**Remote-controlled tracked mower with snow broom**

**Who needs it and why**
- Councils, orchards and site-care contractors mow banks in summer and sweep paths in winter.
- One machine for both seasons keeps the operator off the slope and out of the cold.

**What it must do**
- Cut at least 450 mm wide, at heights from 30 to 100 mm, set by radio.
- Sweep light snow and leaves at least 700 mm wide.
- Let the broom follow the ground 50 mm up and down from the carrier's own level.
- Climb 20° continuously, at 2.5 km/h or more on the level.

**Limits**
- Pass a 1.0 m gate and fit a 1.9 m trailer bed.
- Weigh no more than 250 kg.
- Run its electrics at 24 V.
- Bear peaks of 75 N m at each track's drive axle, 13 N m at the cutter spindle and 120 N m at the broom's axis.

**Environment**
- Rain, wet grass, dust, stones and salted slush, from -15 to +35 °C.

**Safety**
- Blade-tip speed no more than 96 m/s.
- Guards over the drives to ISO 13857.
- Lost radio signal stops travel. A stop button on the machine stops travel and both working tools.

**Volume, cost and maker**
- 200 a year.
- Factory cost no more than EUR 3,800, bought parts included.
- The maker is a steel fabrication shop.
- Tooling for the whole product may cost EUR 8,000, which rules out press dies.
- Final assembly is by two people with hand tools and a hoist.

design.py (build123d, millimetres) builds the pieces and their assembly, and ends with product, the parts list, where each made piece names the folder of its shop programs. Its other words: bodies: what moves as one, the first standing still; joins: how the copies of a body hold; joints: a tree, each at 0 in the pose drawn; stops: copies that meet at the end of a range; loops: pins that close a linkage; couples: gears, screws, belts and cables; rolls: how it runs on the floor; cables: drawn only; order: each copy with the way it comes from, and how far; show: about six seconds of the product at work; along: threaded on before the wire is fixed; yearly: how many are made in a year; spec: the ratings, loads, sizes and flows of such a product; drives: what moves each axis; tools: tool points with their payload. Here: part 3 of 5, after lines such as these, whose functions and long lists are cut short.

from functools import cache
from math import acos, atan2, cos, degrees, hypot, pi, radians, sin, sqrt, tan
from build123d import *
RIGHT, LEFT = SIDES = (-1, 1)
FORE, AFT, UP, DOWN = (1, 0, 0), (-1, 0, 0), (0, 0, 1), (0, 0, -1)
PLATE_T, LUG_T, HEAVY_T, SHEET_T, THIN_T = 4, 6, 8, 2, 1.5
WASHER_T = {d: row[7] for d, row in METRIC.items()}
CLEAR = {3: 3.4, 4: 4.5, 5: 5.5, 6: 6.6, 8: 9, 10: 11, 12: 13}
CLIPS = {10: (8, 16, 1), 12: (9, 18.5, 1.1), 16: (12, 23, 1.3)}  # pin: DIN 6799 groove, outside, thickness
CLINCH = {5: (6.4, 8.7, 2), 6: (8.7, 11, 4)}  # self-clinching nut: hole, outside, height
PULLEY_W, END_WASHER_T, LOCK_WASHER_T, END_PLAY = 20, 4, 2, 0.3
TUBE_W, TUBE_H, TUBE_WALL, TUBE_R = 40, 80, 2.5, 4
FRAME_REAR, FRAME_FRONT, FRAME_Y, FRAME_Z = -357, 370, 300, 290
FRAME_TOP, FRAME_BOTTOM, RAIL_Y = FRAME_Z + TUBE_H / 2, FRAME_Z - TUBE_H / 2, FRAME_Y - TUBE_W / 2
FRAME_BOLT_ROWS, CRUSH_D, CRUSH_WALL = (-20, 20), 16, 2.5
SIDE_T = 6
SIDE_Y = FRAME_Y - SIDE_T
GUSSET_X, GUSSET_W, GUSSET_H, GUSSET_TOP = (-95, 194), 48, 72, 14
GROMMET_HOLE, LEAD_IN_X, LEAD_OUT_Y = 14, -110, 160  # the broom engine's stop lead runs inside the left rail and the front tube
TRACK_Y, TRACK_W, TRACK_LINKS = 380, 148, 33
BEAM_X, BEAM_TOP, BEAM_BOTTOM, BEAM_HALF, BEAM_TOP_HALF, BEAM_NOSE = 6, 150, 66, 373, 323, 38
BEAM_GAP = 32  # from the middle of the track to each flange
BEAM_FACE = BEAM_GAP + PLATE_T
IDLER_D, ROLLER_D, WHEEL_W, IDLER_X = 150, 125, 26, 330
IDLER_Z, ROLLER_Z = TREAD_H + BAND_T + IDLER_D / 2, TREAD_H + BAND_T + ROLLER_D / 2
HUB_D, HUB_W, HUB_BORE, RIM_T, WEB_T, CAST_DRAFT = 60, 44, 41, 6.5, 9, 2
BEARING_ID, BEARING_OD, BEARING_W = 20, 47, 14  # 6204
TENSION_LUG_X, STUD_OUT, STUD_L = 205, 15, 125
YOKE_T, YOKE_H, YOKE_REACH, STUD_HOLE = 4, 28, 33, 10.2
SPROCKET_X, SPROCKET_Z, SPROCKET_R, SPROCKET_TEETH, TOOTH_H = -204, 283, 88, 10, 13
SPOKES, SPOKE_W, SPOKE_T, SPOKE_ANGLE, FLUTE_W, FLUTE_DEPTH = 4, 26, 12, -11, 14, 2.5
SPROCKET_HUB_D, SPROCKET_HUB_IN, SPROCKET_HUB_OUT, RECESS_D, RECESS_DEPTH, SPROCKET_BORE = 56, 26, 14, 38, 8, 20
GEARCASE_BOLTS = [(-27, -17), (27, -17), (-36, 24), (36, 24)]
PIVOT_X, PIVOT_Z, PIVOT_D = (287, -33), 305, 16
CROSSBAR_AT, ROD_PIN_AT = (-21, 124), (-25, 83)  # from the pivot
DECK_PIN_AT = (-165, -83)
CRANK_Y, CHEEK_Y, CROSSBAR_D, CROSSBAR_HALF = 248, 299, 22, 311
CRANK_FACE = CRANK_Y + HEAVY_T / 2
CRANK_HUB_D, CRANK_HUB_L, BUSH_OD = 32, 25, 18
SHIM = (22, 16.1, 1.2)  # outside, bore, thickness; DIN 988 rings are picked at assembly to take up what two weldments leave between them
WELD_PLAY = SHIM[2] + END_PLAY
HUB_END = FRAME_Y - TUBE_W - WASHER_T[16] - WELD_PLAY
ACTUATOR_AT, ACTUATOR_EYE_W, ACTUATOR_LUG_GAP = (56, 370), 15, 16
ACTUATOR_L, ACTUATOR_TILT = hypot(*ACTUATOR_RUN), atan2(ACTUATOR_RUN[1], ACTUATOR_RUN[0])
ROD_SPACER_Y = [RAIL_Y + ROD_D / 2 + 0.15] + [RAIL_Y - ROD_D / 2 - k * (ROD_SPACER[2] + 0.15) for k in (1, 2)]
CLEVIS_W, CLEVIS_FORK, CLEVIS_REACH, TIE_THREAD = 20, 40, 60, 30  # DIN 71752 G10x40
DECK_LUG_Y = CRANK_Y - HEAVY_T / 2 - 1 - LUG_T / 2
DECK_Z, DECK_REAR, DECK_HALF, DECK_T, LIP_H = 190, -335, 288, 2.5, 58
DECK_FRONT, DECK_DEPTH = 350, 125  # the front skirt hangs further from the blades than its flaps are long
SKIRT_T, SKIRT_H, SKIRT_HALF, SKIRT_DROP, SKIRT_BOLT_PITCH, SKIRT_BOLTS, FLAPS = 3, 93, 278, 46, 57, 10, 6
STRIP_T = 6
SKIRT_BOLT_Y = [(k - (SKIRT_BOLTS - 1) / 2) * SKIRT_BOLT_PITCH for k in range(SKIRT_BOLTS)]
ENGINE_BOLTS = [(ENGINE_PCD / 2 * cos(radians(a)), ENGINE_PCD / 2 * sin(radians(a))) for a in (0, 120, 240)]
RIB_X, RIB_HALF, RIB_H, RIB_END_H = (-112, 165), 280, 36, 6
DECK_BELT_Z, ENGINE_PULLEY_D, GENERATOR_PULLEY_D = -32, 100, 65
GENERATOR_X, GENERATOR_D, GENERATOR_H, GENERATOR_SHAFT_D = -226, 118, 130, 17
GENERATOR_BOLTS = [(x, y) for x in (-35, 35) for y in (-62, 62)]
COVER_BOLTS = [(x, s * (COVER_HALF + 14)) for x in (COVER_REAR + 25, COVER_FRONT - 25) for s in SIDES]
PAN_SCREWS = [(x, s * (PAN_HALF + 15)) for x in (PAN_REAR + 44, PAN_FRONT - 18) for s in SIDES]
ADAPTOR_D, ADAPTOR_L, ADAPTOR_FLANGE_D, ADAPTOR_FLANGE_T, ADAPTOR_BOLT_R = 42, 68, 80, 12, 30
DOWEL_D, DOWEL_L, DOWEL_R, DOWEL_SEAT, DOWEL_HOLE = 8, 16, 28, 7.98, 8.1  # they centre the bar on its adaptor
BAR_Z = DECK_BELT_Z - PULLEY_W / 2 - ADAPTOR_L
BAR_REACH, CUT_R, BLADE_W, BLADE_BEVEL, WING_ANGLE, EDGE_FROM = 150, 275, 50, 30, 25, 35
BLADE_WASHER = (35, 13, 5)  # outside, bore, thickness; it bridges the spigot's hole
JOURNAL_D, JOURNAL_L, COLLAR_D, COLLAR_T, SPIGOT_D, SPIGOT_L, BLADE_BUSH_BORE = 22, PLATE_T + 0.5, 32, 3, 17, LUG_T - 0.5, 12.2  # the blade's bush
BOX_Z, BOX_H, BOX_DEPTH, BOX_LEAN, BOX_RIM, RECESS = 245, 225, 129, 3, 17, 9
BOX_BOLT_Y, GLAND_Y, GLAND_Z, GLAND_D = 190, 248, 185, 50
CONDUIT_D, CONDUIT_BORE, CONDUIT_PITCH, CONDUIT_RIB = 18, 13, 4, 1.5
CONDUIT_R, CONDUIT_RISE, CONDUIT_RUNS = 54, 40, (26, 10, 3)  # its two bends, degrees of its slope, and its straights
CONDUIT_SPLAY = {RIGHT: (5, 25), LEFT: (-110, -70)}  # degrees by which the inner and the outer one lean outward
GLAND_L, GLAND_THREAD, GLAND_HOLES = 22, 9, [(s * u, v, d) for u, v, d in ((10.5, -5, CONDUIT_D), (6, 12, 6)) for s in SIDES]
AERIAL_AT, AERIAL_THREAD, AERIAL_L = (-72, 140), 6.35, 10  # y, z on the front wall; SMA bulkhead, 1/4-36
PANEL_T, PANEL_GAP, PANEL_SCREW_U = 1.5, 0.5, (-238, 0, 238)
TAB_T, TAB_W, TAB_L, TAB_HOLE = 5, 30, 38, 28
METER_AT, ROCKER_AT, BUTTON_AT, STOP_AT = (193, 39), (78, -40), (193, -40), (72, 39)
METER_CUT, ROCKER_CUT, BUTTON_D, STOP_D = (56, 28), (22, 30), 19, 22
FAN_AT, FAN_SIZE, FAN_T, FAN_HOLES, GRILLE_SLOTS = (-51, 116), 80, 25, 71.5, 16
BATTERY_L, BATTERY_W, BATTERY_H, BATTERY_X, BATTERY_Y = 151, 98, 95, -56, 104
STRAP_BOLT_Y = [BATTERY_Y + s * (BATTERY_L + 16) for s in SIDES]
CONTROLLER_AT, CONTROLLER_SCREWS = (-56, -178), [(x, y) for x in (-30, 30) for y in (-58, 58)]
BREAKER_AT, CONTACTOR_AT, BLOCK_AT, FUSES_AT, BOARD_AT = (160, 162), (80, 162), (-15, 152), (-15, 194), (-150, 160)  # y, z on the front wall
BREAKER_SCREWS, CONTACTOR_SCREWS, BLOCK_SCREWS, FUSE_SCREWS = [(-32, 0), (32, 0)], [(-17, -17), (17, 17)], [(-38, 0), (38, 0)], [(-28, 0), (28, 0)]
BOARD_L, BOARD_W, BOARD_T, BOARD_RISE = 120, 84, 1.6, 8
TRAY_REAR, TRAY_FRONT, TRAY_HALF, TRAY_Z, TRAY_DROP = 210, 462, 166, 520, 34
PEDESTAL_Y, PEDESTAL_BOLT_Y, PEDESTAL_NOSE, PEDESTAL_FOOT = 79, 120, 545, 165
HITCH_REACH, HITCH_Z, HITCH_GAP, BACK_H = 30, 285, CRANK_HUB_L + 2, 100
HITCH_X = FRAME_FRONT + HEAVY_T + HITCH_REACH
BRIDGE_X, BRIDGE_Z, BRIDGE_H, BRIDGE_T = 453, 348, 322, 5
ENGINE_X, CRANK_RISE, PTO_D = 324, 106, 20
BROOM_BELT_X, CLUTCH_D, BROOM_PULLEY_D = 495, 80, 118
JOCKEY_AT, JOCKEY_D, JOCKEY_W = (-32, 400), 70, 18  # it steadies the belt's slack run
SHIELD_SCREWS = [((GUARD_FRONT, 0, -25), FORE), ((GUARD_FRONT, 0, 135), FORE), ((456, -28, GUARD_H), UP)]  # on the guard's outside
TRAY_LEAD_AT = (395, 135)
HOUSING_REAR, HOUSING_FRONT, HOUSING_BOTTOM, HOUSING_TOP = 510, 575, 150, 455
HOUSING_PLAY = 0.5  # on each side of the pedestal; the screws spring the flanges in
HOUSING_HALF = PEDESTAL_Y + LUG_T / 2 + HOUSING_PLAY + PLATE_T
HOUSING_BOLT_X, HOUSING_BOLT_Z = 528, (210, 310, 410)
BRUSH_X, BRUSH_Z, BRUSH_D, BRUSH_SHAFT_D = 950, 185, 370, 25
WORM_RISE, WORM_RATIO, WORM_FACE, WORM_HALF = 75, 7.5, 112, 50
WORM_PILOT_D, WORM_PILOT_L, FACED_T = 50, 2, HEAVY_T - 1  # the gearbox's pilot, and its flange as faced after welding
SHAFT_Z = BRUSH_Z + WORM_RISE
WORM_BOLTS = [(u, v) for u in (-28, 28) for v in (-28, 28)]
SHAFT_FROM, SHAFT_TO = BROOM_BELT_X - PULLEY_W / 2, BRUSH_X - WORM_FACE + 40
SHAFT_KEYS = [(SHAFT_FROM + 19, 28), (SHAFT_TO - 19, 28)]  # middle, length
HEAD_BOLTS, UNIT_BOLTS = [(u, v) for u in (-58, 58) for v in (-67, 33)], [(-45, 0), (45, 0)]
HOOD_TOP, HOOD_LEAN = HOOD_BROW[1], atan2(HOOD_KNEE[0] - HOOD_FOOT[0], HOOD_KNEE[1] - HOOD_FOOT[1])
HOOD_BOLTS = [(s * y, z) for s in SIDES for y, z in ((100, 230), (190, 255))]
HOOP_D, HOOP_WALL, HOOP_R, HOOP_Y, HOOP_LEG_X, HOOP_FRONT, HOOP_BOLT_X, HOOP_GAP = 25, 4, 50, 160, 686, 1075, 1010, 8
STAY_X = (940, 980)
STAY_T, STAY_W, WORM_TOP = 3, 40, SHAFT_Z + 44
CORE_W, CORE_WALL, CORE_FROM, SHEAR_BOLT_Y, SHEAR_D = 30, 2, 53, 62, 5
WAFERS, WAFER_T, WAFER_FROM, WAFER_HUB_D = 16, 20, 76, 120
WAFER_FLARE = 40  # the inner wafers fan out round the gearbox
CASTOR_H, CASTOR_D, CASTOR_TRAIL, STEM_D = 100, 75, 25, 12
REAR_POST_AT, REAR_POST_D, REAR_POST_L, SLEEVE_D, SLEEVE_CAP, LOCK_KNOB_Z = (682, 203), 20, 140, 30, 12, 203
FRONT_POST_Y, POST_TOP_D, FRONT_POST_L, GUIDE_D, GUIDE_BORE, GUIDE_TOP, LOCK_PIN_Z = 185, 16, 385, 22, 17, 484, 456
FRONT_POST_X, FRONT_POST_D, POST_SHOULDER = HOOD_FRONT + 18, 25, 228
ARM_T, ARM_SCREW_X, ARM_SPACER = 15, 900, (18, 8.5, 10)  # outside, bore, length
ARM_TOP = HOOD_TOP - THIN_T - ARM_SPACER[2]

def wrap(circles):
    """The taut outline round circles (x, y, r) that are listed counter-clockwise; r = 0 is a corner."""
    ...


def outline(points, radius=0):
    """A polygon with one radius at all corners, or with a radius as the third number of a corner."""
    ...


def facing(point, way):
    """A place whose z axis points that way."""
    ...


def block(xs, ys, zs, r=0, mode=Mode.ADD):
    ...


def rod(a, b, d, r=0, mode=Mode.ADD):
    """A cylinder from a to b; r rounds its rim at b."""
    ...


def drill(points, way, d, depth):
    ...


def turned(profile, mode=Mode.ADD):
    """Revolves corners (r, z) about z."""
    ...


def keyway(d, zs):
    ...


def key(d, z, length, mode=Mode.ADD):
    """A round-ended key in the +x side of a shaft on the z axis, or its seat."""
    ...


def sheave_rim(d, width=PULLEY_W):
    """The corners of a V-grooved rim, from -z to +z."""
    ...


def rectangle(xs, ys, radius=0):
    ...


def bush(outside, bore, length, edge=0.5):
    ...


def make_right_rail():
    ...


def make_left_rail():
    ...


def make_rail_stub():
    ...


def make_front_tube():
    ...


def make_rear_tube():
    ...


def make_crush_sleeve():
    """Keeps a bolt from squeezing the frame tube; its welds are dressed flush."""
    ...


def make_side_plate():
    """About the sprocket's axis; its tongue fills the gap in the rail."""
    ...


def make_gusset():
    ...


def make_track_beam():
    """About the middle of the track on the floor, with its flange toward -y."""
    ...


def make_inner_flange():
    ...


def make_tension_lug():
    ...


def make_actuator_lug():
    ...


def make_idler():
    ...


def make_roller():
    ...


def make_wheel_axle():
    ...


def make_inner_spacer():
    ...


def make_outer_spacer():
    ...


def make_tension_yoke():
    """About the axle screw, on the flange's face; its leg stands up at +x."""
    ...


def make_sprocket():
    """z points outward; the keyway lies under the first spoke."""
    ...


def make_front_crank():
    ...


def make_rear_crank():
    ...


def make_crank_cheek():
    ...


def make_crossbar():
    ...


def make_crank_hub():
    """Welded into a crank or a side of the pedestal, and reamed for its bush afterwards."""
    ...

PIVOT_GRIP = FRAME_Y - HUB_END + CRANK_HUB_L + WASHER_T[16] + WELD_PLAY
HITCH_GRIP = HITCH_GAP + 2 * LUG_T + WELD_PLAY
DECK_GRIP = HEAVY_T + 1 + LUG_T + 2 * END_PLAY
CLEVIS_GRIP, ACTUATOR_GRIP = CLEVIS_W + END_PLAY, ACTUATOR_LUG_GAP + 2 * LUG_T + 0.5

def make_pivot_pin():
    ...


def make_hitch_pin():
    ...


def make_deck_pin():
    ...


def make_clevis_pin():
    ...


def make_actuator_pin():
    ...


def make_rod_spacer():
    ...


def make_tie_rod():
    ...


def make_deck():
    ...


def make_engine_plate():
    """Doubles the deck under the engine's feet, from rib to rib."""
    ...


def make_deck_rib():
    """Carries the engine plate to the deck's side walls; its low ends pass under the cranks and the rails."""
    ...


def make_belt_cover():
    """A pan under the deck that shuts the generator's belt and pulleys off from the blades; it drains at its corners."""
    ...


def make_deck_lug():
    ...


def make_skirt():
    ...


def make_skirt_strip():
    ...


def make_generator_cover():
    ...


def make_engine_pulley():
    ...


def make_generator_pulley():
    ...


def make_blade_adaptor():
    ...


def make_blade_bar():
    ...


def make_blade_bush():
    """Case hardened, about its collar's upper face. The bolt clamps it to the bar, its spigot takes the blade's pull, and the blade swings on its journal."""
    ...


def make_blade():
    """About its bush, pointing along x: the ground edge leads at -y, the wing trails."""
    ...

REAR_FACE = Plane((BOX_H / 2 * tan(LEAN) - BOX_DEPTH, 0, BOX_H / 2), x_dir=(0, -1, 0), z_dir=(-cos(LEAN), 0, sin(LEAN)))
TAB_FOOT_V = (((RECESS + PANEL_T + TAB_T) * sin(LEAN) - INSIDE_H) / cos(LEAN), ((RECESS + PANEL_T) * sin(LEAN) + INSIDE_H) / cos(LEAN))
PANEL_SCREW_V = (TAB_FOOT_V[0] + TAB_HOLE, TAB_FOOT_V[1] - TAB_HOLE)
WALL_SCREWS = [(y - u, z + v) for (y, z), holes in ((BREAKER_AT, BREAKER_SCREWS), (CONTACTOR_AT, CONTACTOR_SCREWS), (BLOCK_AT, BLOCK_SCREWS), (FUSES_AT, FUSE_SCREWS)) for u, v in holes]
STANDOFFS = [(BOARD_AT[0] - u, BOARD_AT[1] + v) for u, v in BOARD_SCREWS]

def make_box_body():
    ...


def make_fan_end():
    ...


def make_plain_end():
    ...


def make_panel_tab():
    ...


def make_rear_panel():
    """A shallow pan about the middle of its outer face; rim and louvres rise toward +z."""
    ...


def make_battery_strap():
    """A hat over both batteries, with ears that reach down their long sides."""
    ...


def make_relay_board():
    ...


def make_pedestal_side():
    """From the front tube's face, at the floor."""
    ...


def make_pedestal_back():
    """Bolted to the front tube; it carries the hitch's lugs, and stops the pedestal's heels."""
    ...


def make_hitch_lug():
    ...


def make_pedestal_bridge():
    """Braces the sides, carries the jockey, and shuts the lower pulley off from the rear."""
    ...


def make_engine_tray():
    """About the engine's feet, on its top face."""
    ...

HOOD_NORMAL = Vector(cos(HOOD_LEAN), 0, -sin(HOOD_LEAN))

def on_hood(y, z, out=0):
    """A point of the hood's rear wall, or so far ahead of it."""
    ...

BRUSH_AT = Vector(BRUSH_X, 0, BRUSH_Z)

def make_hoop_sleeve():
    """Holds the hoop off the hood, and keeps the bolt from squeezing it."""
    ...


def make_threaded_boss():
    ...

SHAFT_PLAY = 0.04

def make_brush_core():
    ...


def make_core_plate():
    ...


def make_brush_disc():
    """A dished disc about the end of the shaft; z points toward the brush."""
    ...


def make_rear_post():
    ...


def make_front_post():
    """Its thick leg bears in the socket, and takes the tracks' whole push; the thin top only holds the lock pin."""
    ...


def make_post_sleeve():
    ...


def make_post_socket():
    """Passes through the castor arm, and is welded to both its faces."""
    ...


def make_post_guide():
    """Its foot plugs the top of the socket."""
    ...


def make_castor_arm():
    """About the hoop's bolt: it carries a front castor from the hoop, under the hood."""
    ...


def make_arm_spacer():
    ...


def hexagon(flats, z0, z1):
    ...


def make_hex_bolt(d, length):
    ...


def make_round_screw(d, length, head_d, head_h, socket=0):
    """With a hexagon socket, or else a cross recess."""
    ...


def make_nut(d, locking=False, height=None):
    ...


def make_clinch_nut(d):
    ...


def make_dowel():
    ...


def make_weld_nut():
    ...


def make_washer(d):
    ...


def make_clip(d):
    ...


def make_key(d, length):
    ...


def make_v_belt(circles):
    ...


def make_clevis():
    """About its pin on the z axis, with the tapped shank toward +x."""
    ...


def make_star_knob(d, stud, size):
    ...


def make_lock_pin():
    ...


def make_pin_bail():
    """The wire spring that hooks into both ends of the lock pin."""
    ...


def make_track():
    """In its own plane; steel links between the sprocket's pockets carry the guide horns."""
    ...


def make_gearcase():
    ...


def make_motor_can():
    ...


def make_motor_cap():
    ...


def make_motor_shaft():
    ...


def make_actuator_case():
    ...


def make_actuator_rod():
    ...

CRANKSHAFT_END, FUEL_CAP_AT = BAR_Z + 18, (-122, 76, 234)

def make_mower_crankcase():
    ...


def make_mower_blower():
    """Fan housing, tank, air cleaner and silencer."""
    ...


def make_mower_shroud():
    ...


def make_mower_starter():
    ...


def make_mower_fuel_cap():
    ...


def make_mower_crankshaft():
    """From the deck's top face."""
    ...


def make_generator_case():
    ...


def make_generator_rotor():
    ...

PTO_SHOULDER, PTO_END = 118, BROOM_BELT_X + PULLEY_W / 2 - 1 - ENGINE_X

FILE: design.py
def make_broom_crankshaft():
    with BuildPart() as part:
        rod((0, 0, PTO_SHOULDER - 69.9), (0, 0, PTO_SHOULDER), 25)
        rod((0, 0, PTO_SHOULDER), (0, 0, PTO_END), PTO_D - SHAFT_PLAY, r=0.8)
        key(PTO_D, (PTO_SHOULDER + PTO_END) / 2, 50)
        drill([(0, 0, PTO_END)], DOWN, 8, 22)
    return part.part


def make_clutch():
    with BuildPart() as part:
        rear = ENGINE_X + PTO_SHOULDER - BROOM_BELT_X
        turned([(PTO_D / 2, rear), (45, rear), (45, -16, 4), (26, -14), (26, -PULLEY_W / 2), *sheave_rim(CLUTCH_D), (PTO_D / 2, PULLEY_W / 2)])
        keyway(PTO_D, (rear, PULLEY_W / 2))
    return part.part


def make_jockey_sheave():
    with BuildPart() as part:
        turned([(10.05, -JOCKEY_W / 2), *sheave_rim(JOCKEY_D, JOCKEY_W), (10.05, JOCKEY_W / 2)])
    return part.part


def make_bearing_flange():
    with BuildPart() as part:
        extrude(wrap([(*UNIT_BOLTS[0], 11), (0, -1, 29), (*UNIT_BOLTS[1], 11), (0, 1, 29)]), 11)
        rod((0, 0, 0), (0, 0, 25), 58, r=3)
        Hole(29.1 / 2)
        drill([(u, v, 0) for u, v in UNIT_BOLTS], UP, 12, 11)
    return part.part


def make_bearing_insert():
    with BuildPart() as part:
        rod((0, 0, 2), (0, 0, 35), 29)
        Hole(PTO_D / 2)
        drill([(0, 0, 30)], FORE, 6, 15)
    return part.part


WORM_D, WORM_L, WORM_WHEEL_D, WORM_WHEEL_W = 32, 180, 117, 32
WORM_CASE_D, WORM_BARREL_D, WORM_JOURNAL_D, WORM_THREAD = 172, 74, 36, 16

def make_worm_case():
    with BuildPart() as part:
        rod((0, 0, 0), (0, WORM_HALF, 0), WORM_CASE_D, r=10)
        rod((0, 0, 0), (0, -WORM_HALF, 0), WORM_CASE_D, r=10)
        rod((-WORM_FACE, 0, WORM_RISE), (WORM_CASE_D / 2, 0, WORM_RISE), WORM_BARREL_D, r=6)
        rod((-WORM_FACE, 0, WORM_RISE), (-WORM_FACE - WORM_PILOT_L, 0, WORM_RISE), WORM_PILOT_D - 0.06, r=0.5)
        extrude(Plane((-WORM_FACE, 0, WORM_RISE), x_dir=(0, 1, 0), z_dir=FORE) * rectangle((-38, 38), (-38, 38), 8), WORM_THREAD)
        block((-20, 50), (-16, 16), (WORM_RISE, WORM_TOP - BRUSH_Z))
        drill([(0, -WORM_HALF, 0)], (0, 1, 0), 40.1, 2 * WORM_HALF)
        drill([(0, -WORM_WHEEL_W / 2 - 0.1, 0)], (0, 1, 0), WORM_WHEEL_D + 4, WORM_WHEEL_W + 0.2)
        drill([(-WORM_FACE - WORM_PILOT_L, 0, WORM_RISE)], FORE, WORM_JOURNAL_D + 0.1, 48 + WORM_PILOT_L)
        drill([(-WORM_FACE, 0, WORM_RISE)], FORE, WORM_D + 0.1, WORM_L + 0.1)
        drill([(30, 0, WORM_RISE)], FORE, WORM_JOURNAL_D + 0.1, WORM_L - WORM_FACE - 29.9)
        drill([(-WORM_FACE, u, WORM_RISE + v) for u, v in WORM_BOLTS], FORE, 8, WORM_THREAD)
        drill([(x - BRUSH_X, 0, WORM_TOP - BRUSH_Z) for x in STAY_X], DOWN, 8, WORM_THREAD)
    return part.part


def make_worm_input():
    with BuildPart() as part:
        depth = SHAFT_TO - BRUSH_X + WORM_FACE
        rod((0, 0, 1), (0, 0, 47.9), WORM_JOURNAL_D)
        rod((0, 0, 1), (0, 0, WORM_L), WORM_D)
        rod((0, 0, WORM_FACE + 30.1), (0, 0, WORM_L), WORM_JOURNAL_D)
        drill([(0, 0, 0)], UP, PTO_D, depth)
        keyway(PTO_D, (0, depth))
    return part.part


def make_worm_output():
    with BuildPart() as part:
        Cylinder(20, 2 * CORE_FROM - 0.2)
        Cylinder(WORM_WHEEL_D / 2, WORM_WHEEL_W)
        Hole(BRUSH_SHAFT_D / 2)
        keyway(BRUSH_SHAFT_D, (-CORE_FROM, CORE_FROM))
    return part.part


def make_wafer(flare=0):
    """A ring of bristles on a square-bored hub; their tips fan out so far toward -z."""
    tufts, root = 42, WAFER_HUB_D / 2 - 2
    step = 2 * pi / tufts
    with BuildPart() as part:
        corners = []
        for k in range(tufts):
            tip, lean = BRUSH_D / 2 - 4 * (1 + sin(7 * k)), 0.08 * sin(11 * k)
            for r, off in ((root + 22 + 18 * (k % 3), -0.5), (tip - 7, lean - 0.34), (tip, lean), (tip - 7, lean + 0.34)):
                corners.append((r * cos((k + off) * step), r * sin((k + off) * step)))
        extrude(Plane.XY.offset(WAFER_T / 2) * outline(corners), -WAFER_T - flare)
        if flare:
            turned([(0, -WAFER_T / 2), (root + 4, -WAFER_T / 2), (BRUSH_D / 2, -WAFER_T / 2 - flare), (0, -WAFER_T / 2 - flare)], Mode.SUBTRACT)
        extrude(rectangle((-CORE_W / 2 - 0.2, CORE_W / 2 + 0.2), (-CORE_W / 2 - 0.2, CORE_W / 2 + 0.2), 3), WAFER_T, both=True, mode=Mode.SUBTRACT)
    return part.part


def make_castor_stem():
    with BuildPart() as part:
        add(hexagon(19, -6, 0))
        rod((0, 0, -6), (0, 0, -11.9), 44)
        rod((0, 0, -21), (0, 0, 18), STEM_D)
        rod((0, 0, -16.1), (0, 0, -21), 26)
    return part.part


CASTOR_AXLE = (-CASTOR_TRAIL, CASTOR_D / 2 - CASTOR_H)


def make_castor_fork():
    with BuildPart() as part:
        extrude(Plane.XZ * wrap([(*CASTOR_AXLE, 9), (22, -16, 0), (22, -12, 0), (-26, -12, 0)]), 18, both=True)
        block((-40, 30), (-15, 15), (-80, -16), mode=Mode.SUBTRACT)
        rod((CASTOR_AXLE[0], -21, CASTOR_AXLE[1]), (CASTOR_AXLE[0], 21, CASTOR_AXLE[1]), 8)
        drill([(0, 0, 0)], DOWN, STEM_D + 0.1, 20)
    return part.part


def make_castor_wheel():
    with BuildPart() as part:
        half = [(4.05, 14.9), (10, 14.9), (10, 6), (26, 6), (26, 12.5), (CASTOR_D / 2, 12.5, 6)]
        turned(half + [(r, -z, *rest) for r, z, *rest in half[::-1]])
    return part.part


# Electrics: each stands on z = 0, panel parts with their bodies below it

def make_battery():
    with BuildPart() as part:
        block((-BATTERY_W / 2, BATTERY_W / 2), (-BATTERY_L / 2, BATTERY_L / 2), (0, BATTERY_H), 3)
        for s in SIDES:
            block((-40, -26), (s * 55 - 7, s * 55 + 7), (BATTERY_H - 2, BATTERY_H + 6))
    return part.part


def make_controller():
    with BuildPart() as part:
        block((-40, 40), (-68, 68), (0, 12), 2)
        block((-36, 36), (-44, 44), (10, 44), 3)
        for s in SIDES:
            for x in (-24, -8, 8, 24):
                block((x - 6, x + 6), (s * 52 - 8, s * 52 + 8), (10, 30), 1)
        for x in range(-28, 30, 8):
            block((x - 2, x + 2), (-30, 30), (38, 45), mode=Mode.SUBTRACT)
        drill([(x, y, 0) for x, y in CONTROLLER_SCREWS], UP, 4, 9)
    return part.part


def make_breakers():
    with BuildPart() as part:
        block((-42, 42), (-17, 17), (0, 9))
        for x in (-18, 0):
            block((x + 0.2, x + 17.8), (-40, 40), (6, 50), 1)
            block((x + 0.2, x + 17.8), (-22, 22), (45, 66), 1)
            block((x + 3, x + 15), (2, 10), (60, 76), 2)
        block((18.2, 30), (-24, 24), (6, 42), 1)
        drill([(x, y, 0) for x, y in BREAKER_SCREWS], UP, 4, 9)
    return part.part


def make_contactor():
    with BuildPart() as part:
        block((-23, 23), (-23, 23), (0, 46), 3)
        for s in SIDES:
            rod((s * 13, 8, 44), (s * 13, 8, 58), 6)
            block((s * 7 - 3, s * 7 + 3), (-14, -13), (44, 54))
        drill([(x, y, 0) for x, y in CONTACTOR_SCREWS], UP, 4, 9)
    return part.part


def make_distribution_block():
    with BuildPart() as part:
        block((-45, 45), (-22, 22), (0, 36), 3)
        for y in (-12, 12):
            drill([(x, y, 36) for x in (-30, -18, -6, 6, 18, 30)], DOWN, 7, 4)
        drill([(x, y, 0) for x, y in BLOCK_SCREWS], UP, 4, 9)
    return part.part


def make_fuse_box():
    with BuildPart() as part:
        block((-35, 35), (-16, 16), (0, 22), 2)
        for x in (-12, 0, 12):
            block((x - 2.5, x + 2.5), (-9.5, 9.5), (20, 30), 1)
        drill([(x, y, 0) for x, y in FUSE_SCREWS], UP, 4, 9)
    return part.part


def make_fan():
    with BuildPart() as part:
        with BuildSketch():
            RectangleRounded(FAN_SIZE, FAN_SIZE, 4)
            Circle(FAN_SIZE / 2 - 2, mode=Mode.SUBTRACT)
            with GridLocations(FAN_HOLES, FAN_HOLES, 2, 2):
                Circle(CLEAR[4] / 2, mode=Mode.SUBTRACT)
        extrude(amount=FAN_T)
        rod((0, 0, 3), (0, 0, FAN_T), 32)
        with Locations((0, 0, FAN_T / 2)):
            with PolarLocations(26, 7):
                Box(26, 18, 1.5, rotation=(40, 0, 0))
    return part.part


def make_meter():
    with BuildPart() as part:
        w, h = METER_CUT
        block((-w / 2 - 3, w / 2 + 3), (-h / 2 - 3, h / 2 + 3), (0, 3), 1)
        block((-w / 2 + 0.1, w / 2 - 0.1), (-h / 2 + 0.1, h / 2 - 0.1), (-18, 1))
        block((-22, 22), (-10, 10), (2, 3), mode=Mode.SUBTRACT)
        add(make_meter_window(), mode=Mode.SUBTRACT)
        for s in SIDES:
            block(sorted((s * (w / 2 - 1), s * (w / 2 + 0.5))), (-5, 5), (-8, -PANEL_T - 0.1))
    return part.part


def make_meter_window():
    with BuildPart() as part:
        block((-24, 24), (-12, 12), (1.2, 2.2))
    return part.part


def make_rocker_body():
    with BuildPart() as part:
        w, h = ROCKER_CUT
        block((-w / 2 - 2, w / 2 + 2), (-h / 2 - 2.5, h / 2 + 2.5), (0, 3), 1)
        block((-w / 2 + 0.1, w / 2 - 0.1), (-h / 2 + 0.1, h / 2 - 0.1), (-20, 1))
        for s in SIDES:
            block((-5, 5), sorted((s * (h / 2 - 1), s * (h / 2 + 0.5))), (-8, -PANEL_T - 0.1))
            block((-3, 3), (s * 7 - 0.4, s * 7 + 0.4), (-28, -19))
    return part.part


def make_rocker():
    with BuildPart() as part:
        extrude(Plane.YZ * outline([(-12, 3), (12, 3), (12, 4.5), (0, 6), (-11, 10)]), 8, both=True)
    return part.part


def make_panel_button(d, collar_d, collar_h, depth):
    with BuildPart() as part:
        rod((0, 0, 0), (0, 0, collar_h), collar_d, r=1.5)
        rod((0, 0, 0), (0, 0, -depth), d)
    return part.part


def make_button_cap(d, height):
    with BuildPart() as part:
        rod((0, 0, 0), (0, 0, height), d, r=height * 0.6)
    return part.part


def make_panel_nut(d, flats=None, height=4):
    with BuildPart() as part:
        add(hexagon(flats or d + 5, 0, height))
        Hole(d / 2)
    return part.part


def make_gland():
    """Its cap nut squeezes a rubber insert onto two conduits and two cables."""
    with BuildPart() as part:
        add(hexagon(GLAND_D + 6, 0, 6))
        rod((0, 0, -GLAND_THREAD), (0, 0, 9), GLAND_D)
        add(hexagon(GLAND_D + 6, 9, GLAND_L - 5))
        rod((0, 0, 9), (0, 0, GLAND_L), GLAND_D + 4, r=4)
        for u, v, d in GLAND_HOLES:
            drill([(u, v, GLAND_L)], DOWN, d, GLAND_L + GLAND_THREAD)
    return part.part


def make_aerial():
    """A stub aerial on an elbow; its bulkhead thread points to -z, its whip to +y."""
    with BuildPart() as part:
        add(hexagon(10, 0, 4))
        rod((0, 0, -AERIAL_L), (0, 0, 4), AERIAL_THREAD)
        rod((0, 0, 4), (0, 0, 32), 9.5, r=2)
        rod((0, 0, 26), (0, 72, 26), 8, r=3.5)
    return part.part


def make_grommet(wall):
    """About the wall's top face."""
    with BuildPart() as part:
        seat = GROMMET_HOLE / 2
        turned([(3.1, 2.5), (seat + 2, 2.5, 1.5), (seat + 2, 0), (seat, 0), (seat, -wall), (seat + 1, -wall), (seat - 1, -wall - 2.5), (3.1, -wall - 2.5)])
    return part.part


@cache
def conduit_path():
    """From the gland's inner end along z, and over two bends toward +y."""
    slope = radians(CONDUIT_RISE)
    way, bend = Vector(0, sin(slope), cos(slope)), Vector(0, 1 - cos(slope), sin(slope)) * CONDUIT_R
    a = Vector(0, 0, CONDUIT_RUNS[0])
    b = a + bend + way * CONDUIT_RUNS[1]
    with BuildLine() as path:
        Line((0, 0, -GLAND_THREAD), a)
        TangentArc(a, a + bend, tangent=UP)
        Line(a + bend, b)
        TangentArc(b, b + bend, tangent=way)
        Line(b + bend, b + bend + Vector(UP) * CONDUIT_RUNS[2])
    return path.wire()


def make_conduit():
    path = conduit_path()
    with BuildPart() as part:
        with BuildSketch(Plane(path @ 0)):
            Circle(CONDUIT_D / 2 - CONDUIT_RIB)
        sweep(path=path)
        for k in range(int(path.length / CONDUIT_PITCH)):
            u = (k + 0.5) * CONDUIT_PITCH / path.length
            rod(path @ u - (path % u) * CONDUIT_PITCH / 4, path @ u + (path % u) * CONDUIT_PITCH / 4, CONDUIT_D)
        with BuildSketch(Plane(path @ 0)):
            Circle(CONDUIT_BORE / 2)
        sweep(path=path, mode=Mode.SUBTRACT)
    return part.part


# Places

def outward(s, x, y, z, turn=0):
    """On side s at distance y from the middle: z points outward and y up."""
    return Plane((x, s * y, z), x_dir=(-s, 0, 0), z_dir=(0, s, 0)).location * Rot(0, 0, turn)


def upright(x, y, z, turn=0):
    """x stays forward and y points up."""
    return Plane((x, y, z), x_dir=FORE, z_dir=(0, -1, 0)).location * Rot(0, 0, turn)


def across(x, y, z):
    """z points forward and y up."""
    return facing((x, y, z), FORE)


def lifted(z):
    return Pos(0, 0, z)


FLIP = Rot(180, 0, 0)
DECK, BOX, BRUSH, ENGINE = Pos(0, 0, DECK_Z), Pos(FRAME_REAR, 0, BOX_Z), Pos(BRUSH_AT), Pos(ENGINE_X, 0, TRAY_Z)
GENERATOR, MOWER, CRANK_Z = DECK * Pos(GENERATOR_X, 0, 0), DECK * lifted(PLATE_T), TRAY_Z + CRANK_RISE
PANEL = BOX * REAR_FACE.offset(-RECESS).location
WHEEL_SPOTS = [(s, BEAM_X + b * IDLER_X, IDLER_Z if b else ROLLER_Z) for s in SIDES for b in (-1, 0, 1)]
WHEELS = [outward(s, x, TRACK_Y, z) for s, x, z in WHEEL_SPOTS]
AXLE_ENDS = [place * turn for place in WHEELS for turn in (Location(), FLIP)]
TENSION_SPOTS = [(s, b, c) for s in SIDES for b in SIDES for c in SIDES]  # side, end of the beam, face of the beam
TENSIONERS = [Plane((BEAM_X + b * IDLER_X, s * (TRACK_Y - c * BEAM_FACE), IDLER_Z), x_dir=(-b, 0, 0), z_dir=(0, -s * c, 0)).location for s, b, c in TENSION_SPOTS]
STUDS = [place * Pos(0, 0, STUD_OUT) * Plane((0, 0, 0), x_dir=UP, z_dir=FORE).location for place in TENSIONERS]
LUG_RUN = IDLER_X - TENSION_LUG_X
ROLLER_ENDS = [AXLE_ENDS[k] * lifted(BEAM_FACE) for k in (2, 3, 8, 9)]
AXLE_WASHERS = [place * lifted(YOKE_T) for place in TENSIONERS] + ROLLER_ENDS
MOTORS = [outward(s, SPROCKET_X, SIDE_Y, SPROCKET_Z) for s in SIDES]
SPROCKETS = [outward(s, SPROCKET_X, TRACK_Y, SPROCKET_Z, SPOKE_ANGLE) for s in SIDES]
PIVOTS = [(s, x) for x in PIVOT_X for s in SIDES]
HUBS = [outward(s, x, HUB_END - CRANK_HUB_L, PIVOT_Z) for s, x in PIVOTS]
HITCH_HUBS = [outward(s, HITCH_X, PEDESTAL_Y - CRANK_HUB_L / 2, HITCH_Z) for s in SIDES]
HITCH_PINS = [outward(s, HITCH_X, PEDESTAL_Y + HITCH_GAP / 2 + LUG_T, HITCH_Z) for s in SIDES]
PIVOT_PINS = [outward(s, x, FRAME_Y, PIVOT_Z) for s, x in PIVOTS]
DECK_PINS = [outward(s, x + DECK_PIN_AT[0], CRANK_FACE + END_PLAY, PIVOT_Z + DECK_PIN_AT[1]) for s, x in PIVOTS]
ROD_X, ROD_Z = [x + ROD_PIN_AT[0] for x in PIVOT_X], PIVOT_Z + ROD_PIN_AT[1]
CLEVIS_PINS = [outward(s, ROD_X[1], CRANK_Y + CLEVIS_W / 2, ROD_Z) for s in SIDES]
CLEVISES = [upright(x, s * CRANK_Y, ROD_Z, turn) for s in SIDES for x, turn in zip(ROD_X, (180, 0))]
ACTUATORS = [upright(ACTUATOR_AT[0], s * RAIL_Y, ACTUATOR_AT[1], degrees(ACTUATOR_TILT)) for s in SIDES]
ACTUATOR_PINS = [outward(s, ACTUATOR_AT[0], RAIL_Y + ACTUATOR_LUG_GAP / 2 + LUG_T, ACTUATOR_AT[1]) for s in SIDES]
LIPS = [DECK * Plane((x, 0, -SKIRT_DROP), x_dir=(0, b, 0), z_dir=(b, 0, 0)).location for b, x in zip(SIDES, (DECK_REAR, DECK_FRONT))]
BLADES = [DECK * Rot(0, 0, 90 * s) * Pos(BAR_REACH, 0, BAR_Z - LUG_T - JOURNAL_L) for s in SIDES]
COVER_SPOTS = [DECK * Pos(x, y, 0) for x, y in COVER_BOLTS]
FAN = BOX * outward(RIGHT, FAN_AT[0], FRAME_Y, FAN_AT[1])
FAN_SPOTS = [FAN * Pos(u * FAN_HOLES / 2, v * FAN_HOLES / 2, 0) for u in SIDES for v in SIDES]
BOX_BOLTS = [across(FRAME_REAR, s * BOX_BOLT_Y, FRAME_Z + z) for s in SIDES for z in FRAME_BOLT_ROWS]
PEDESTAL_BOLTS = [across(FRAME_FRONT, s * PEDESTAL_BOLT_Y, FRAME_Z + z) for s in SIDES for z in FRAME_BOLT_ROWS]
HOUSING_BOLTS = [outward(s, HOUSING_BOLT_X, HOUSING_HALF, z) for s in SIDES for z in HOUSING_BOLT_Z]
HEAD = across(HOUSING_FRONT, 0, SHAFT_Z)
BEARING_UNIT = HEAD * lifted(-PLATE_T) * FLIP
JOCKEY = across(BROOM_BELT_X, *JOCKEY_AT)
SHIELD_SPOTS = [lifted(TRAY_Z) * facing(at, way) for at, way in SHIELD_SCREWS]
HOOD_SPOTS = [facing(on_hood(y, z), tuple(HOOD_NORMAL)) for y, z in HOOD_BOLTS]
HOOP_SPOTS, ARM_SPOTS = [[Pos(x, s * HOOP_Y, HOOD_TOP) for s in SIDES] for x in (HOOP_BOLT_X, ARM_SCREW_X)]
UNDER_ARM = lifted(ARM_TOP - ARM_T - HOOD_TOP) * FLIP
STAY_SPOTS = [Pos(x, 0, HOOD_TOP) for x in STAY_X]
GLANDS = [BOX * across(0, s * GLAND_Y, GLAND_Z) for s in SIDES]
AERIAL = BOX * across(0, *AERIAL_AT)
GROMMETS = [(LEAD_IN_X, RAIL_Y, FRAME_TOP), (FRAME_FRONT - TUBE_W / 2, LEAD_OUT_Y, FRAME_TOP), (*TRAY_LEAD_AT, TRAY_Z)]
CONDUITS = [place * Pos(s * u, v, 0) * Rot(0, 0, -s * splay) for s, place in zip(SIDES, GLANDS) for (u, v, _), splay in zip(GLAND_HOLES, CONDUIT_SPLAY[s])]
BRUSH_ENDS = [outward(s, BRUSH_X, 0, BRUSH_Z) for s in SIDES]
SHEAR_BOLTS = [across(BRUSH_X, s * SHEAR_BOLT_Y, BRUSH_Z) for s in SIDES]
POST_SPOTS = [(REAR_POST_AT[0], s * REAR_POST_AT[1]) for s in SIDES] + [(FRONT_POST_X, s * FRONT_POST_Y) for s in SIDES]
CASTORS = [Pos(x, y, CASTOR_H) for x, y in POST_SPOTS]
BAIL_WAY = (-sin(radians(45)), 0, -cos(radians(45)))
LOCK_PINS = [Plane((x, y, LOCK_PIN_Z), x_dir=BAIL_WAY, z_dir=(0, 1, 0)).location for x, y in POST_SPOTS[2:]]
KNOB_STUD, LOCK_STUD = 65, 20
SPROCKET_FLOOR, UNDER_BAR, UNDER_ROTOR = SPROCKET_HUB_OUT - RECESS_DEPTH, DECK * lifted(BAR_Z - LUG_T) * FLIP, GENERATOR * lifted(DECK_BELT_Z - PULLEY_W / 2) * FLIP
DECK_BELT = [(GENERATOR_X, 0, GENERATOR_PULLEY_D / 2), (0, 0, ENGINE_PULLEY_D / 2)]
BROOM_BELT = [(0, SHAFT_Z, BROOM_PULLEY_D / 2), (0, CRANK_Z, CLUTCH_D / 2), (*JOCKEY_AT, JOCKEY_D / 2)]


def on_wall(y, z):
    """On the inside of the box's front wall, seen from behind."""
    return BOX * Plane((-SHEET_T, y, z), x_dir=(0, -1, 0), z_dir=AFT).location


if __name__ == "__main__":
    stub, side_plate, gusset, beam, inner_flange = make_rail_stub(), make_side_plate(), make_gusset(), make_track_beam(), make_inner_flange()
    tension_lug, actuator_lug, idler, roller, axle = make_tension_lug(), make_actuator_lug(), make_idler(), make_roller(), make_wheel_axle()
    inner_ring, outer_ring = bush(28.6, BEARING_ID, BEARING_W, 0), bush(BEARING_OD, 29.2, BEARING_W, 0)
    inner_spacer, outer_spacer, yoke, sprocket, track = make_inner_spacer(), make_outer_spacer(), make_tension_yoke(), make_sprocket(), make_track()
    stud = Solid.make_cylinder(5, STUD_L, Plane.XY.offset(-STUD_L))
    gearcase, motor_can, motor_cap, motor_shaft = make_gearcase(), make_motor_can(), make_motor_cap(), make_motor_shaft()
    front_crank, rear_crank, cheek, hub, pivot_bush = make_front_crank(), make_rear_crank(), make_crank_cheek(), make_crank_hub(), bush(BUSH_OD, PIVOT_D, CRANK_HUB_L, 0)
    pivot_pin, deck_pin, clevis_pin, actuator_pin, tie_rod, clevis = make_pivot_pin(), make_deck_pin(), make_clevis_pin(), make_actuator_pin(), make_tie_rod(), make_clevis()
    actuator_case, actuator_rod, deck_lug, skirt, strip, blade = make_actuator_case(), make_actuator_rod(), make_deck_lug(), make_skirt(), make_skirt_strip(), make_blade()
    tab, battery, gland, pedestal_side, hoop_sleeve, standoff = make_panel_tab(), make_battery(), make_gland(), make_pedestal_side(), make_hoop_sleeve(), bush(4.2, 3, BOARD_RISE + SHEET_T, 0)
    core, core_plate, wafer, disc, shaft_key = make_brush_core(), make_core_plate(), make_wafer(), make_brush_disc(), make_key(PTO_D, SHAFT_KEYS[0][1])
    rear_post, front_post, sleeve, guide, castor_arm, lock_pin = make_rear_post(), make_front_post(), make_post_sleeve(), make_post_guide(), make_castor_arm(), make_lock_pin()
    bail, clinch_nut, crush_sleeve, weld_nut, gland_nut = make_pin_bail(), {d: make_clinch_nut(d) for d in CLINCH}, make_crush_sleeve(), make_weld_nut(), make_panel_nut(GLAND_D, GLAND_D + 8, 6)
    boss, arm_spacer, rod_spacer, flared_wafer = make_threaded_boss(), make_arm_spacer(), make_rod_spacer(), make_wafer(WAFER_FLARE)
    rib, blade_bush, dowel, hitch_lug, hitch_pin, post_socket = make_deck_rib(), make_blade_bush(), make_dowel(), make_hitch_lug(), make_hitch_pin(), make_post_socket()
    grommet, conduit, shim, blade_washer = make_grommet(TUBE_WALL), make_conduit(), bush(*SHIM, 0), bush(*BLADE_WASHER, 0)
    height_knob, lock_knob = make_star_knob(10, KNOB_STUD, 50), make_star_knob(8, LOCK_STUD, 40)
    castor_stem, castor_fork, castor_wheel = make_castor_stem(), make_castor_fork(), make_castor_wheel()
    washer, clip = {d: make_washer(d) for d in (6, 8, 10, 16)}, {d: make_clip(d) for d in CLIPS}
    lock_nut, nut, thin_nut = {d: make_nut(d, locking=True) for d in (4, 5, 6, 8, 10, 12)}, make_nut(10), make_nut(10, height=5)
    end_washer, lock_washer = {8: bush(23, 8.4, END_WASHER_T, 0), 10: bush(28, 10.5, END_WASHER_T, 0)}, {8: bush(13.5, 8.7, LOCK_WASHER_T, 0), 10: bush(16.6, 10.7, LOCK_WASHER_T, 0)}
    bolt = {size: make_hex_bolt(*size) for size in ((5, 40), (6, 10), (6, 12), (6, 16), (6, 20), (8, 16), (8, 20), (8, 25), (8, 35), (8, 40), (8, 70), (10, 25), (10, 35), (10, 50), (10, 70), (10, 80), (12, 35))}
    pan = {(d, length): make_round_screw(d, length, head, high) for d, length, head, high in ((3, 6, 5.6, 2.4), (4, 8, 8, 3.1), (4, 35, 8, 3.1), (5, 8, 9.5, 3.7))}
    cap_screw, button_screw = make_round_screw(8, 20, 13, 8, socket=6), make_round_screw(8, 55, 14, 4.4, socket=5)
    set_screw = {d: Solid.make_cylinder(d / 2, length, Plane.XY.offset(-length)) for d, length in ((6, 6), (8, 10))}

    assembly = Compound(children=[
        Pos(0, -RAIL_Y, FRAME_Z) * make_right_rail(),  # Right rail-1
        Pos(0, RAIL_Y, FRAME_Z) * make_left_rail(),  # Left rail-1
        *[Pos(0, s * RAIL_Y, FRAME_Z) * Rot(90 + 90 * s, 0, 0) * stub for s in SIDES],  # Rail stub
        Pos(FRAME_FRONT - TUBE_W / 2, 0, FRAME_Z) * Rot(0, 0, 90) * make_front_tube(),  # Front tube-1
        Pos(FRAME_REAR + TUBE_W / 2, 0, FRAME_Z) * Rot(0, 0, -90) * make_rear_tube(),  # Rear tube-1
        *[place * crush_sleeve for place in [spot * FLIP for spot in PEDESTAL_BOLTS] + BOX_BOLTS],  # Crush sleeve
        *[upright(SPROCKET_X, s * (FRAME_Y - SIDE_T / 2), SPROCKET_Z) * side_plate for s in SIDES],  # Side plate
        *[Pos(BEAM_X, s * TRACK_Y, 0) * Rot(0, 0, 90 + 90 * s) * beam for s in SIDES],  # Track beam
        *[upright(BEAM_X, s * (TRACK_Y - BEAM_GAP - PLATE_T / 2), 0) * inner_flange for s in SIDES],  # Inner flange
        *[Plane((x, s * FRAME_Y, BEAM_TOP), x_dir=(0, s, 0), z_dir=(s, 0, 0)).location * gusset for s in SIDES for x in GUSSET_X],  # Gusset
        *[place * lifted(LUG_RUN) * Pos(-STUD_OUT, 0, 0) * tension_lug for place in STUDS],  # Tension lug
        *[upright(ACTUATOR_AT[0], s * RAIL_Y + b * (ACTUATOR_LUG_GAP + LUG_T) / 2, ACTUATOR_AT[1]) * actuator_lug for s in SIDES for b in SIDES],  # Actuator lug
        *[Pos(spot) * grommet for spot in GROMMETS[:2]],  # Frame grommet

        *[WHEELS[k] * idler for k in (0, 2, 3, 5)],  # Idler
        *[WHEELS[k] * roller for k in (1, 4)],  # Roller

        *[place * axle for place in WHEELS],  # Wheel axle
        *[place * lifted(BEARING_W - HUB_W / 2) * inner_spacer for place in WHEELS],  # Inner spacer
        *[place * lifted(HUB_W / 2 - BEARING_W) * inner_ring for place in AXLE_ENDS],  # Inner ring
        *[place * lifted(HUB_W / 2 - BEARING_W) * outer_ring for place in AXLE_ENDS],  # Outer ring
        *[place * lifted(HUB_W / 2) * outer_spacer for place in AXLE_ENDS],  # Outer spacer
        *[place * yoke for place in TENSIONERS],  # Tension yoke
        *[place * lifted(YOKE_REACH - YOKE_T + STUD_L) * stud for place in STUDS],  # Tension stud
        *[place * lifted(LUG_RUN) * turn * lifted(LUG_T / 2) * nut for place in STUDS for turn in (FLIP, Location())],  # Tension nut
        *[place * end_washer[10] for place in AXLE_WASHERS],  # Axle washer
        *[place * lifted(END_WASHER_T) * bolt[10, 25] for place in AXLE_WASHERS],  # Axle screw
        *[place * gearcase for place in MOTORS],  # Gearcase
        *[place * motor_can for place in MOTORS],  # Motor can
        *[place * motor_cap for place in MOTORS],  # Motor brake cap
        *[place * Rot(0, 0, SPOKE_ANGLE) * motor_shaft for place in MOTORS],  # Motor shaft
        *[place * Pos(x, y, SIDE_T) * bolt[8, 20] for place in MOTORS for x, y in GEARCASE_BOLTS],  # Gearcase screw
        *[place * sprocket for place in SPROCKETS],  # Sprocket
        *[place * lifted(SPROCKET_FLOOR) * end_washer[8] for place in SPROCKETS],  # Sprocket washer
        *[place * lifted(SPROCKET_FLOOR + END_WASHER_T) * lock_washer[8] for place in SPROCKETS],  # Sprocket lock washer
        *[place * lifted(SPROCKET_FLOOR + END_WASHER_T + LOCK_WASHER_T) * cap_screw for place in SPROCKETS],  # Sprocket screw
        *[upright(0, s * TRACK_Y, 0) * track for s in SIDES],  # Track

        *[upright(PIVOT_X[0], s * CRANK_Y, PIVOT_Z) * front_crank for s in SIDES],  # Front crank
        *[upright(PIVOT_X[1], s * CRANK_Y, PIVOT_Z) * rear_crank for s in SIDES],  # Rear crank
        *[upright(PIVOT_X[0], s * CHEEK_Y, PIVOT_Z) * cheek for s in SIDES],  # Crank cheek
        upright(PIVOT_X[0] + CROSSBAR_AT[0], CROSSBAR_HALF, PIVOT_Z + CROSSBAR_AT[1]) * make_crossbar(),  # Crossbar-1
        *[place * hub for place in HUBS + HITCH_HUBS],  # Crank hub
        *[place * pivot_bush for place in HUBS + HITCH_HUBS],  # Pivot bush
        *[place * lifted(CRANK_HUB_L + END_PLAY) * washer[16] for place in HUBS],  # Thrust washer
        *[place * lifted(-TUBE_W - SHIM[2]) * shim for place in PIVOT_PINS],  # Thrust shim
        *[place * lifted(-WELD_PLAY) * shim for place in HUBS],  # Pivot shim
        *[place * lifted(-WASHER_T[16] - WELD_PLAY) * washer[16] for place in HUBS],  # Pivot washer
        *[place * pivot_pin for place in PIVOT_PINS],  # Pivot pin
        *[place * lifted(-PIVOT_GRIP - CLIPS[16][2]) * Rot(0, 0, -90) * clip[16] for place in PIVOT_PINS],  # Pivot clip
        *[place * deck_pin for place in DECK_PINS],  # Deck pin
        *[place * lifted(-DECK_GRIP - CLIPS[12][2]) * Rot(0, 0, -90) * clip[12] for place in DECK_PINS],  # Deck clip
        *[across(sum(ROD_X) / 2, s * CRANK_Y, ROD_Z) * tie_rod for s in SIDES],  # Tie rod
        *[place * clevis for place in CLEVISES],  # Clevis
        *[place * across(CLEVIS_REACH, 0, 0) * thin_nut for place in CLEVISES],  # Clevis nut
        *[place * clevis_pin for place in CLEVIS_PINS],  # Clevis pin
        *[place * lifted(-CLEVIS_GRIP - CLIPS[10][2]) * Rot(0, 0, -90) * clip[10] for place in CLEVIS_PINS],  # Clevis clip
        *[place * actuator_case for place in ACTUATORS],  # Actuator case
        *[place * actuator_rod for place in ACTUATORS],  # Actuator rod
        *[place * actuator_pin for place in ACTUATOR_PINS],  # Actuator pin
        *[place * lifted(-ACTUATOR_GRIP - CLIPS[10][2]) * Rot(0, 0, -90) * clip[10] for place in ACTUATOR_PINS],  # Actuator clip
        *[outward(s, ROD_X[0], y, ROD_Z) * rod_spacer for s in SIDES for y in ROD_SPACER_Y],  # Rod spacer
        *[outward(s, ROD_X[0], CHEEK_Y + LUG_T / 2, ROD_Z) * bolt[10, 80] for s in SIDES],  # Rod bolt
        *[outward(s, ROD_X[0], CRANK_Y - CLEVIS_W / 2 - 0.5, ROD_Z) * FLIP * lock_nut[10] for s in SIDES],  # Rod nut

        DECK * make_deck(),  # Deck-1
        *[upright(x + DECK_PIN_AT[0], s * DECK_LUG_Y, PIVOT_Z + DECK_PIN_AT[1]) * deck_lug for s, x in PIVOTS],  # Deck lug
        DECK * lifted(PLATE_T / 2) * make_engine_plate(),  # Engine plate-1
        *[across(x, 0, DECK_Z) * rib for x in RIB_X],  # Deck rib
        *[DECK * Pos(x, y, 0) * clinch_nut[6] for x, y in PAN_SCREWS],  # Deck nut
        *[place * lifted(-DECK_T - SKIRT_T / 2) * skirt for place in LIPS],  # Skirt
        *[place * lifted(-DECK_T - SKIRT_T - STRIP_T / 2) * strip for place in LIPS],  # Skirt strip
        *[place * Pos(y, 0, 0) * bolt[6, 12] for place in LIPS for y in SKIRT_BOLT_Y],  # Skirt screw
        MOWER * make_mower_crankcase(),  # Mower crankcase-1
        MOWER * make_mower_blower(),  # Mower blower housing-1
        MOWER * make_mower_shroud(),  # Mower shroud-1
        MOWER * make_mower_starter(),  # Mower starter-1
        MOWER * Pos(FUEL_CAP_AT) * make_mower_fuel_cap(),  # Mower fuel cap-1
        DECK * make_mower_crankshaft(),  # Mower crankshaft-1
        *[DECK * Pos(x, y, -DECK_T) * FLIP * washer[8] for x, y in ENGINE_BOLTS],  # Mower engine washer
        *[DECK * Pos(x, y, -DECK_T - WASHER_T[8]) * FLIP * bolt[8, 25] for x, y in ENGINE_BOLTS],  # Mower engine screw
        DECK * lifted(DECK_BELT_Z) * make_engine_pulley(),  # Engine pulley-1
        DECK * lifted(BAR_Z) * make_blade_adaptor(),  # Blade adaptor-1
        *[DECK * Pos(s * DOWEL_R, 0, BAR_Z - SPIGOT_L) * dowel for s in SIDES],  # Bar dowel
        DECK * lifted(BAR_Z - LUG_T / 2) * make_blade_bar(),  # Blade bar-1
        UNDER_BAR * end_washer[10],  # Spindle washer-1
        UNDER_BAR * lifted(END_WASHER_T) * lock_washer[10],  # Spindle lock washer-1
        UNDER_BAR * lifted(END_WASHER_T + LOCK_WASHER_T) * bolt[10, 50],  # Spindle screw-1
        *[UNDER_BAR * Pos(0, s * ADAPTOR_BOLT_R, 0) * lock_washer[8] for s in SIDES],  # Bar lock washer
        *[UNDER_BAR * Pos(0, s * ADAPTOR_BOLT_R, LOCK_WASHER_T) * bolt[8, 20] for s in SIDES],  # Bar screw
        *[place * blade for place in BLADES],  # Blade
        *[place * blade_bush for place in BLADES],  # Blade bush
        *[place * lifted(-COLLAR_T) * FLIP * bolt[12, 35] for place in BLADES],  # Blade bolt
        *[place * lifted(JOURNAL_L + LUG_T) * blade_washer for place in BLADES],  # Blade washer
        *[place * lifted(JOURNAL_L + LUG_T + BLADE_WASHER[2]) * lock_nut[12] for place in BLADES],  # Blade nut
        GENERATOR * make_generator_case(),  # Generator case-1
        GENERATOR * make_generator_rotor(),  # Generator rotor-1
        *[GENERATOR * Pos(x, y, -DECK_T) * FLIP * washer[8] for x, y in GENERATOR_BOLTS],  # Generator washer
        *[GENERATOR * Pos(x, y, -DECK_T - WASHER_T[8]) * FLIP * bolt[8, 16] for x, y in GENERATOR_BOLTS],  # Generator screw
        GENERATOR * lifted(DECK_BELT_Z) * make_generator_pulley(),  # Generator pulley-1
        UNDER_ROTOR * end_washer[8],  # Rotor washer-1
        UNDER_ROTOR * lifted(END_WASHER_T) * lock_washer[8],  # Rotor lock washer-1
        UNDER_ROTOR * lifted(END_WASHER_T + LOCK_WASHER_T) * bolt[8, 20],  # Rotor screw-1
        DECK * lifted(DECK_BELT_Z) * make_v_belt(DECK_BELT),  # Generator belt-1
        DECK * make_belt_cover(),  # Belt cover-1
        *[DECK * Pos(x, y, -DECK_T - THIN_T) * FLIP * bolt[6, 10] for x, y in PAN_SCREWS],  # Belt cover screw
        DECK * make_generator_cover(),  # Generator cover-1
        *[place * lifted(-DECK_T) * FLIP * bolt[6, 16] for place in COVER_SPOTS],  # Cover bolt
        *[place * lifted(THIN_T) * lock_nut[6] for place in COVER_SPOTS],  # Cover nut

        BOX * make_box_body(),  # Box body-1
        BOX * make_fan_end(),  # Fan end-1
        BOX * make_plain_end(),  # Plain end-1
        *[PANEL * Pos(u, v, -PANEL_T - TAB_T / 2) * Rot(0, 0, turn) * tab for u in PANEL_SCREW_U for v, turn in zip(TAB_FOOT_V, (0, 180))],  # Panel tab
        *[place * lifted(-SHEET_T) * FLIP * button_screw for place in BOX_BOLTS],  # Box bolt
        *[place * lifted(TUBE_W) * washer[8] for place in BOX_BOLTS],  # Box washer
        *[place * lifted(TUBE_W + WASHER_T[8]) * lock_nut[8] for place in BOX_BOLTS],  # Box nut
        *[place * gland for place in GLANDS],  # Cable gland
        *[place * lifted(-SHEET_T) * FLIP * gland_nut for place in GLANDS],  # Gland nut
        *[place * conduit for place in CONDUITS],  # Conduit
        AERIAL * make_aerial(),  # Aerial-1
        AERIAL * lifted(-SHEET_T) * FLIP * make_panel_nut(AERIAL_THREAD, 8, 2.5),  # Aerial nut-1
        *[BOX * Pos(BATTERY_X, BATTERY_Y + s * BATTERY_L / 2, SHEET_T) * battery for s in SIDES],  # Battery
        BOX * Pos(BATTERY_X, BATTERY_Y, SHEET_T) * make_battery_strap(),  # Battery strap-1
        *[BOX * Pos(BATTERY_X, y, 0) * FLIP * pan[5, 8] for y in STRAP_BOLT_Y],  # Strap screw
        *[BOX * Pos(BATTERY_X, y, 2 * SHEET_T) * clinch_nut[5] for y in STRAP_BOLT_Y],  # Strap nut
        BOX * Pos(*CONTROLLER_AT, SHEET_T) * make_controller(),  # Controller-1
        *[BOX * Pos(CONTROLLER_AT[0] + x, CONTROLLER_AT[1] + y, 0) * FLIP * pan[4, 8] for x, y in CONTROLLER_SCREWS],  # Controller screw
        on_wall(*BREAKER_AT) * make_breakers(),  # Breakers-1
        on_wall(*CONTACTOR_AT) * make_contactor(),  # Contactor-1
        on_wall(*BLOCK_AT) * make_distribution_block(),  # Distribution block-1
        on_wall(*FUSES_AT) * make_fuse_box(),  # Fuse box-1
        *[BOX * across(0, y, z) * pan[4, 8] for y, z in WALL_SCREWS],  # Wall screw
        *[on_wall(y, z) * lifted(-SHEET_T) * standoff for y, z in STANDOFFS],  # Standoff
        on_wall(*BOARD_AT) * lifted(BOARD_RISE) * make_relay_board(),  # Relay board-1
        *[on_wall(y, z) * lifted(BOARD_RISE + BOARD_T) * pan[3, 6] for y, z in STANDOFFS],  # Board screw
        FAN * lifted(-SHEET_T) * FLIP * make_fan(),  # Fan-1
        *[place * pan[4, 35] for place in FAN_SPOTS],  # Fan screw
        *[place * lifted(-SHEET_T - FAN_T) * FLIP * lock_nut[4] for place in FAN_SPOTS],  # Fan nut
        PANEL * make_rear_panel(),  # Rear panel-1
        *[PANEL * Pos(u, v, 0) * pan[5, 8] for u in PANEL_SCREW_U for v in PANEL_SCREW_V],  # Panel screw
        PANEL * Pos(*METER_AT) * make_meter(),  # Voltmeter-1
        PANEL * Pos(*METER_AT) * make_meter_window(),  # Voltmeter window-1
        PANEL * Pos(*ROCKER_AT) * make_rocker_body(),  # Power switch-1
        PANEL * Pos(*ROCKER_AT) * make_rocker(),  # Power rocker-1
        PANEL * Pos(*BUTTON_AT) * make_panel_button(BUTTON_D, 24, 3, 32),  # Start button-1
        PANEL * Pos(*BUTTON_AT, -PANEL_T) * FLIP * make_panel_nut(BUTTON_D),  # Start button nut-1
        PANEL * Pos(*STOP_AT) * make_panel_button(STOP_D, 31, 9, 40),  # Stop button-1
        PANEL * Pos(*STOP_AT, 9) * make_button_cap(25, 6),  # Stop button cap-1
        PANEL * Pos(*STOP_AT, -PANEL_T) * FLIP * make_panel_nut(STOP_D),  # Stop button nut-1

        across(FRAME_FRONT + HEAVY_T / 2, 0, FRAME_Z) * make_pedestal_back(),  # Pedestal back-1
        *[upright(HITCH_X, s * PEDESTAL_Y + b * (HITCH_GAP + LUG_T) / 2, HITCH_Z) * hitch_lug for s in SIDES for b in SIDES],  # Hitch lug
        *[place * hitch_pin for place in HITCH_PINS],  # Hitch pin
        *[place * lifted(END_PLAY - HITCH_GRIP) * shim for place in HITCH_PINS],  # Hitch shim
        *[place * lifted(-HITCH_GRIP - CLIPS[16][2]) * Rot(0, 0, -90) * clip[16] for place in HITCH_PINS],  # Hitch clip
        *[upright(FRAME_FRONT, s * PEDESTAL_Y, 0) * pedestal_side for s in SIDES],  # Pedestal side
        across(BRIDGE_X, 0, BRIDGE_Z) * make_pedestal_bridge(),  # Pedestal bridge-1
        ENGINE * make_engine_tray(),  # Engine tray-1
        Pos(GROMMETS[2]) * make_grommet(PLATE_T),  # Tray grommet-1
        *[place * lifted(-PLATE_T - HOUSING_PLAY - LUG_T) * FLIP * weld_nut for place in HOUSING_BOLTS],  # Weld nut
        *[place * lifted(HEAVY_T + WASHER_T[10]) * bolt[10, 70] for place in PEDESTAL_BOLTS],  # Pedestal bolt
        *[place * face * washer[10] for face in (lifted(-TUBE_W) * FLIP, lifted(HEAVY_T)) for place in PEDESTAL_BOLTS],  # Pedestal washer
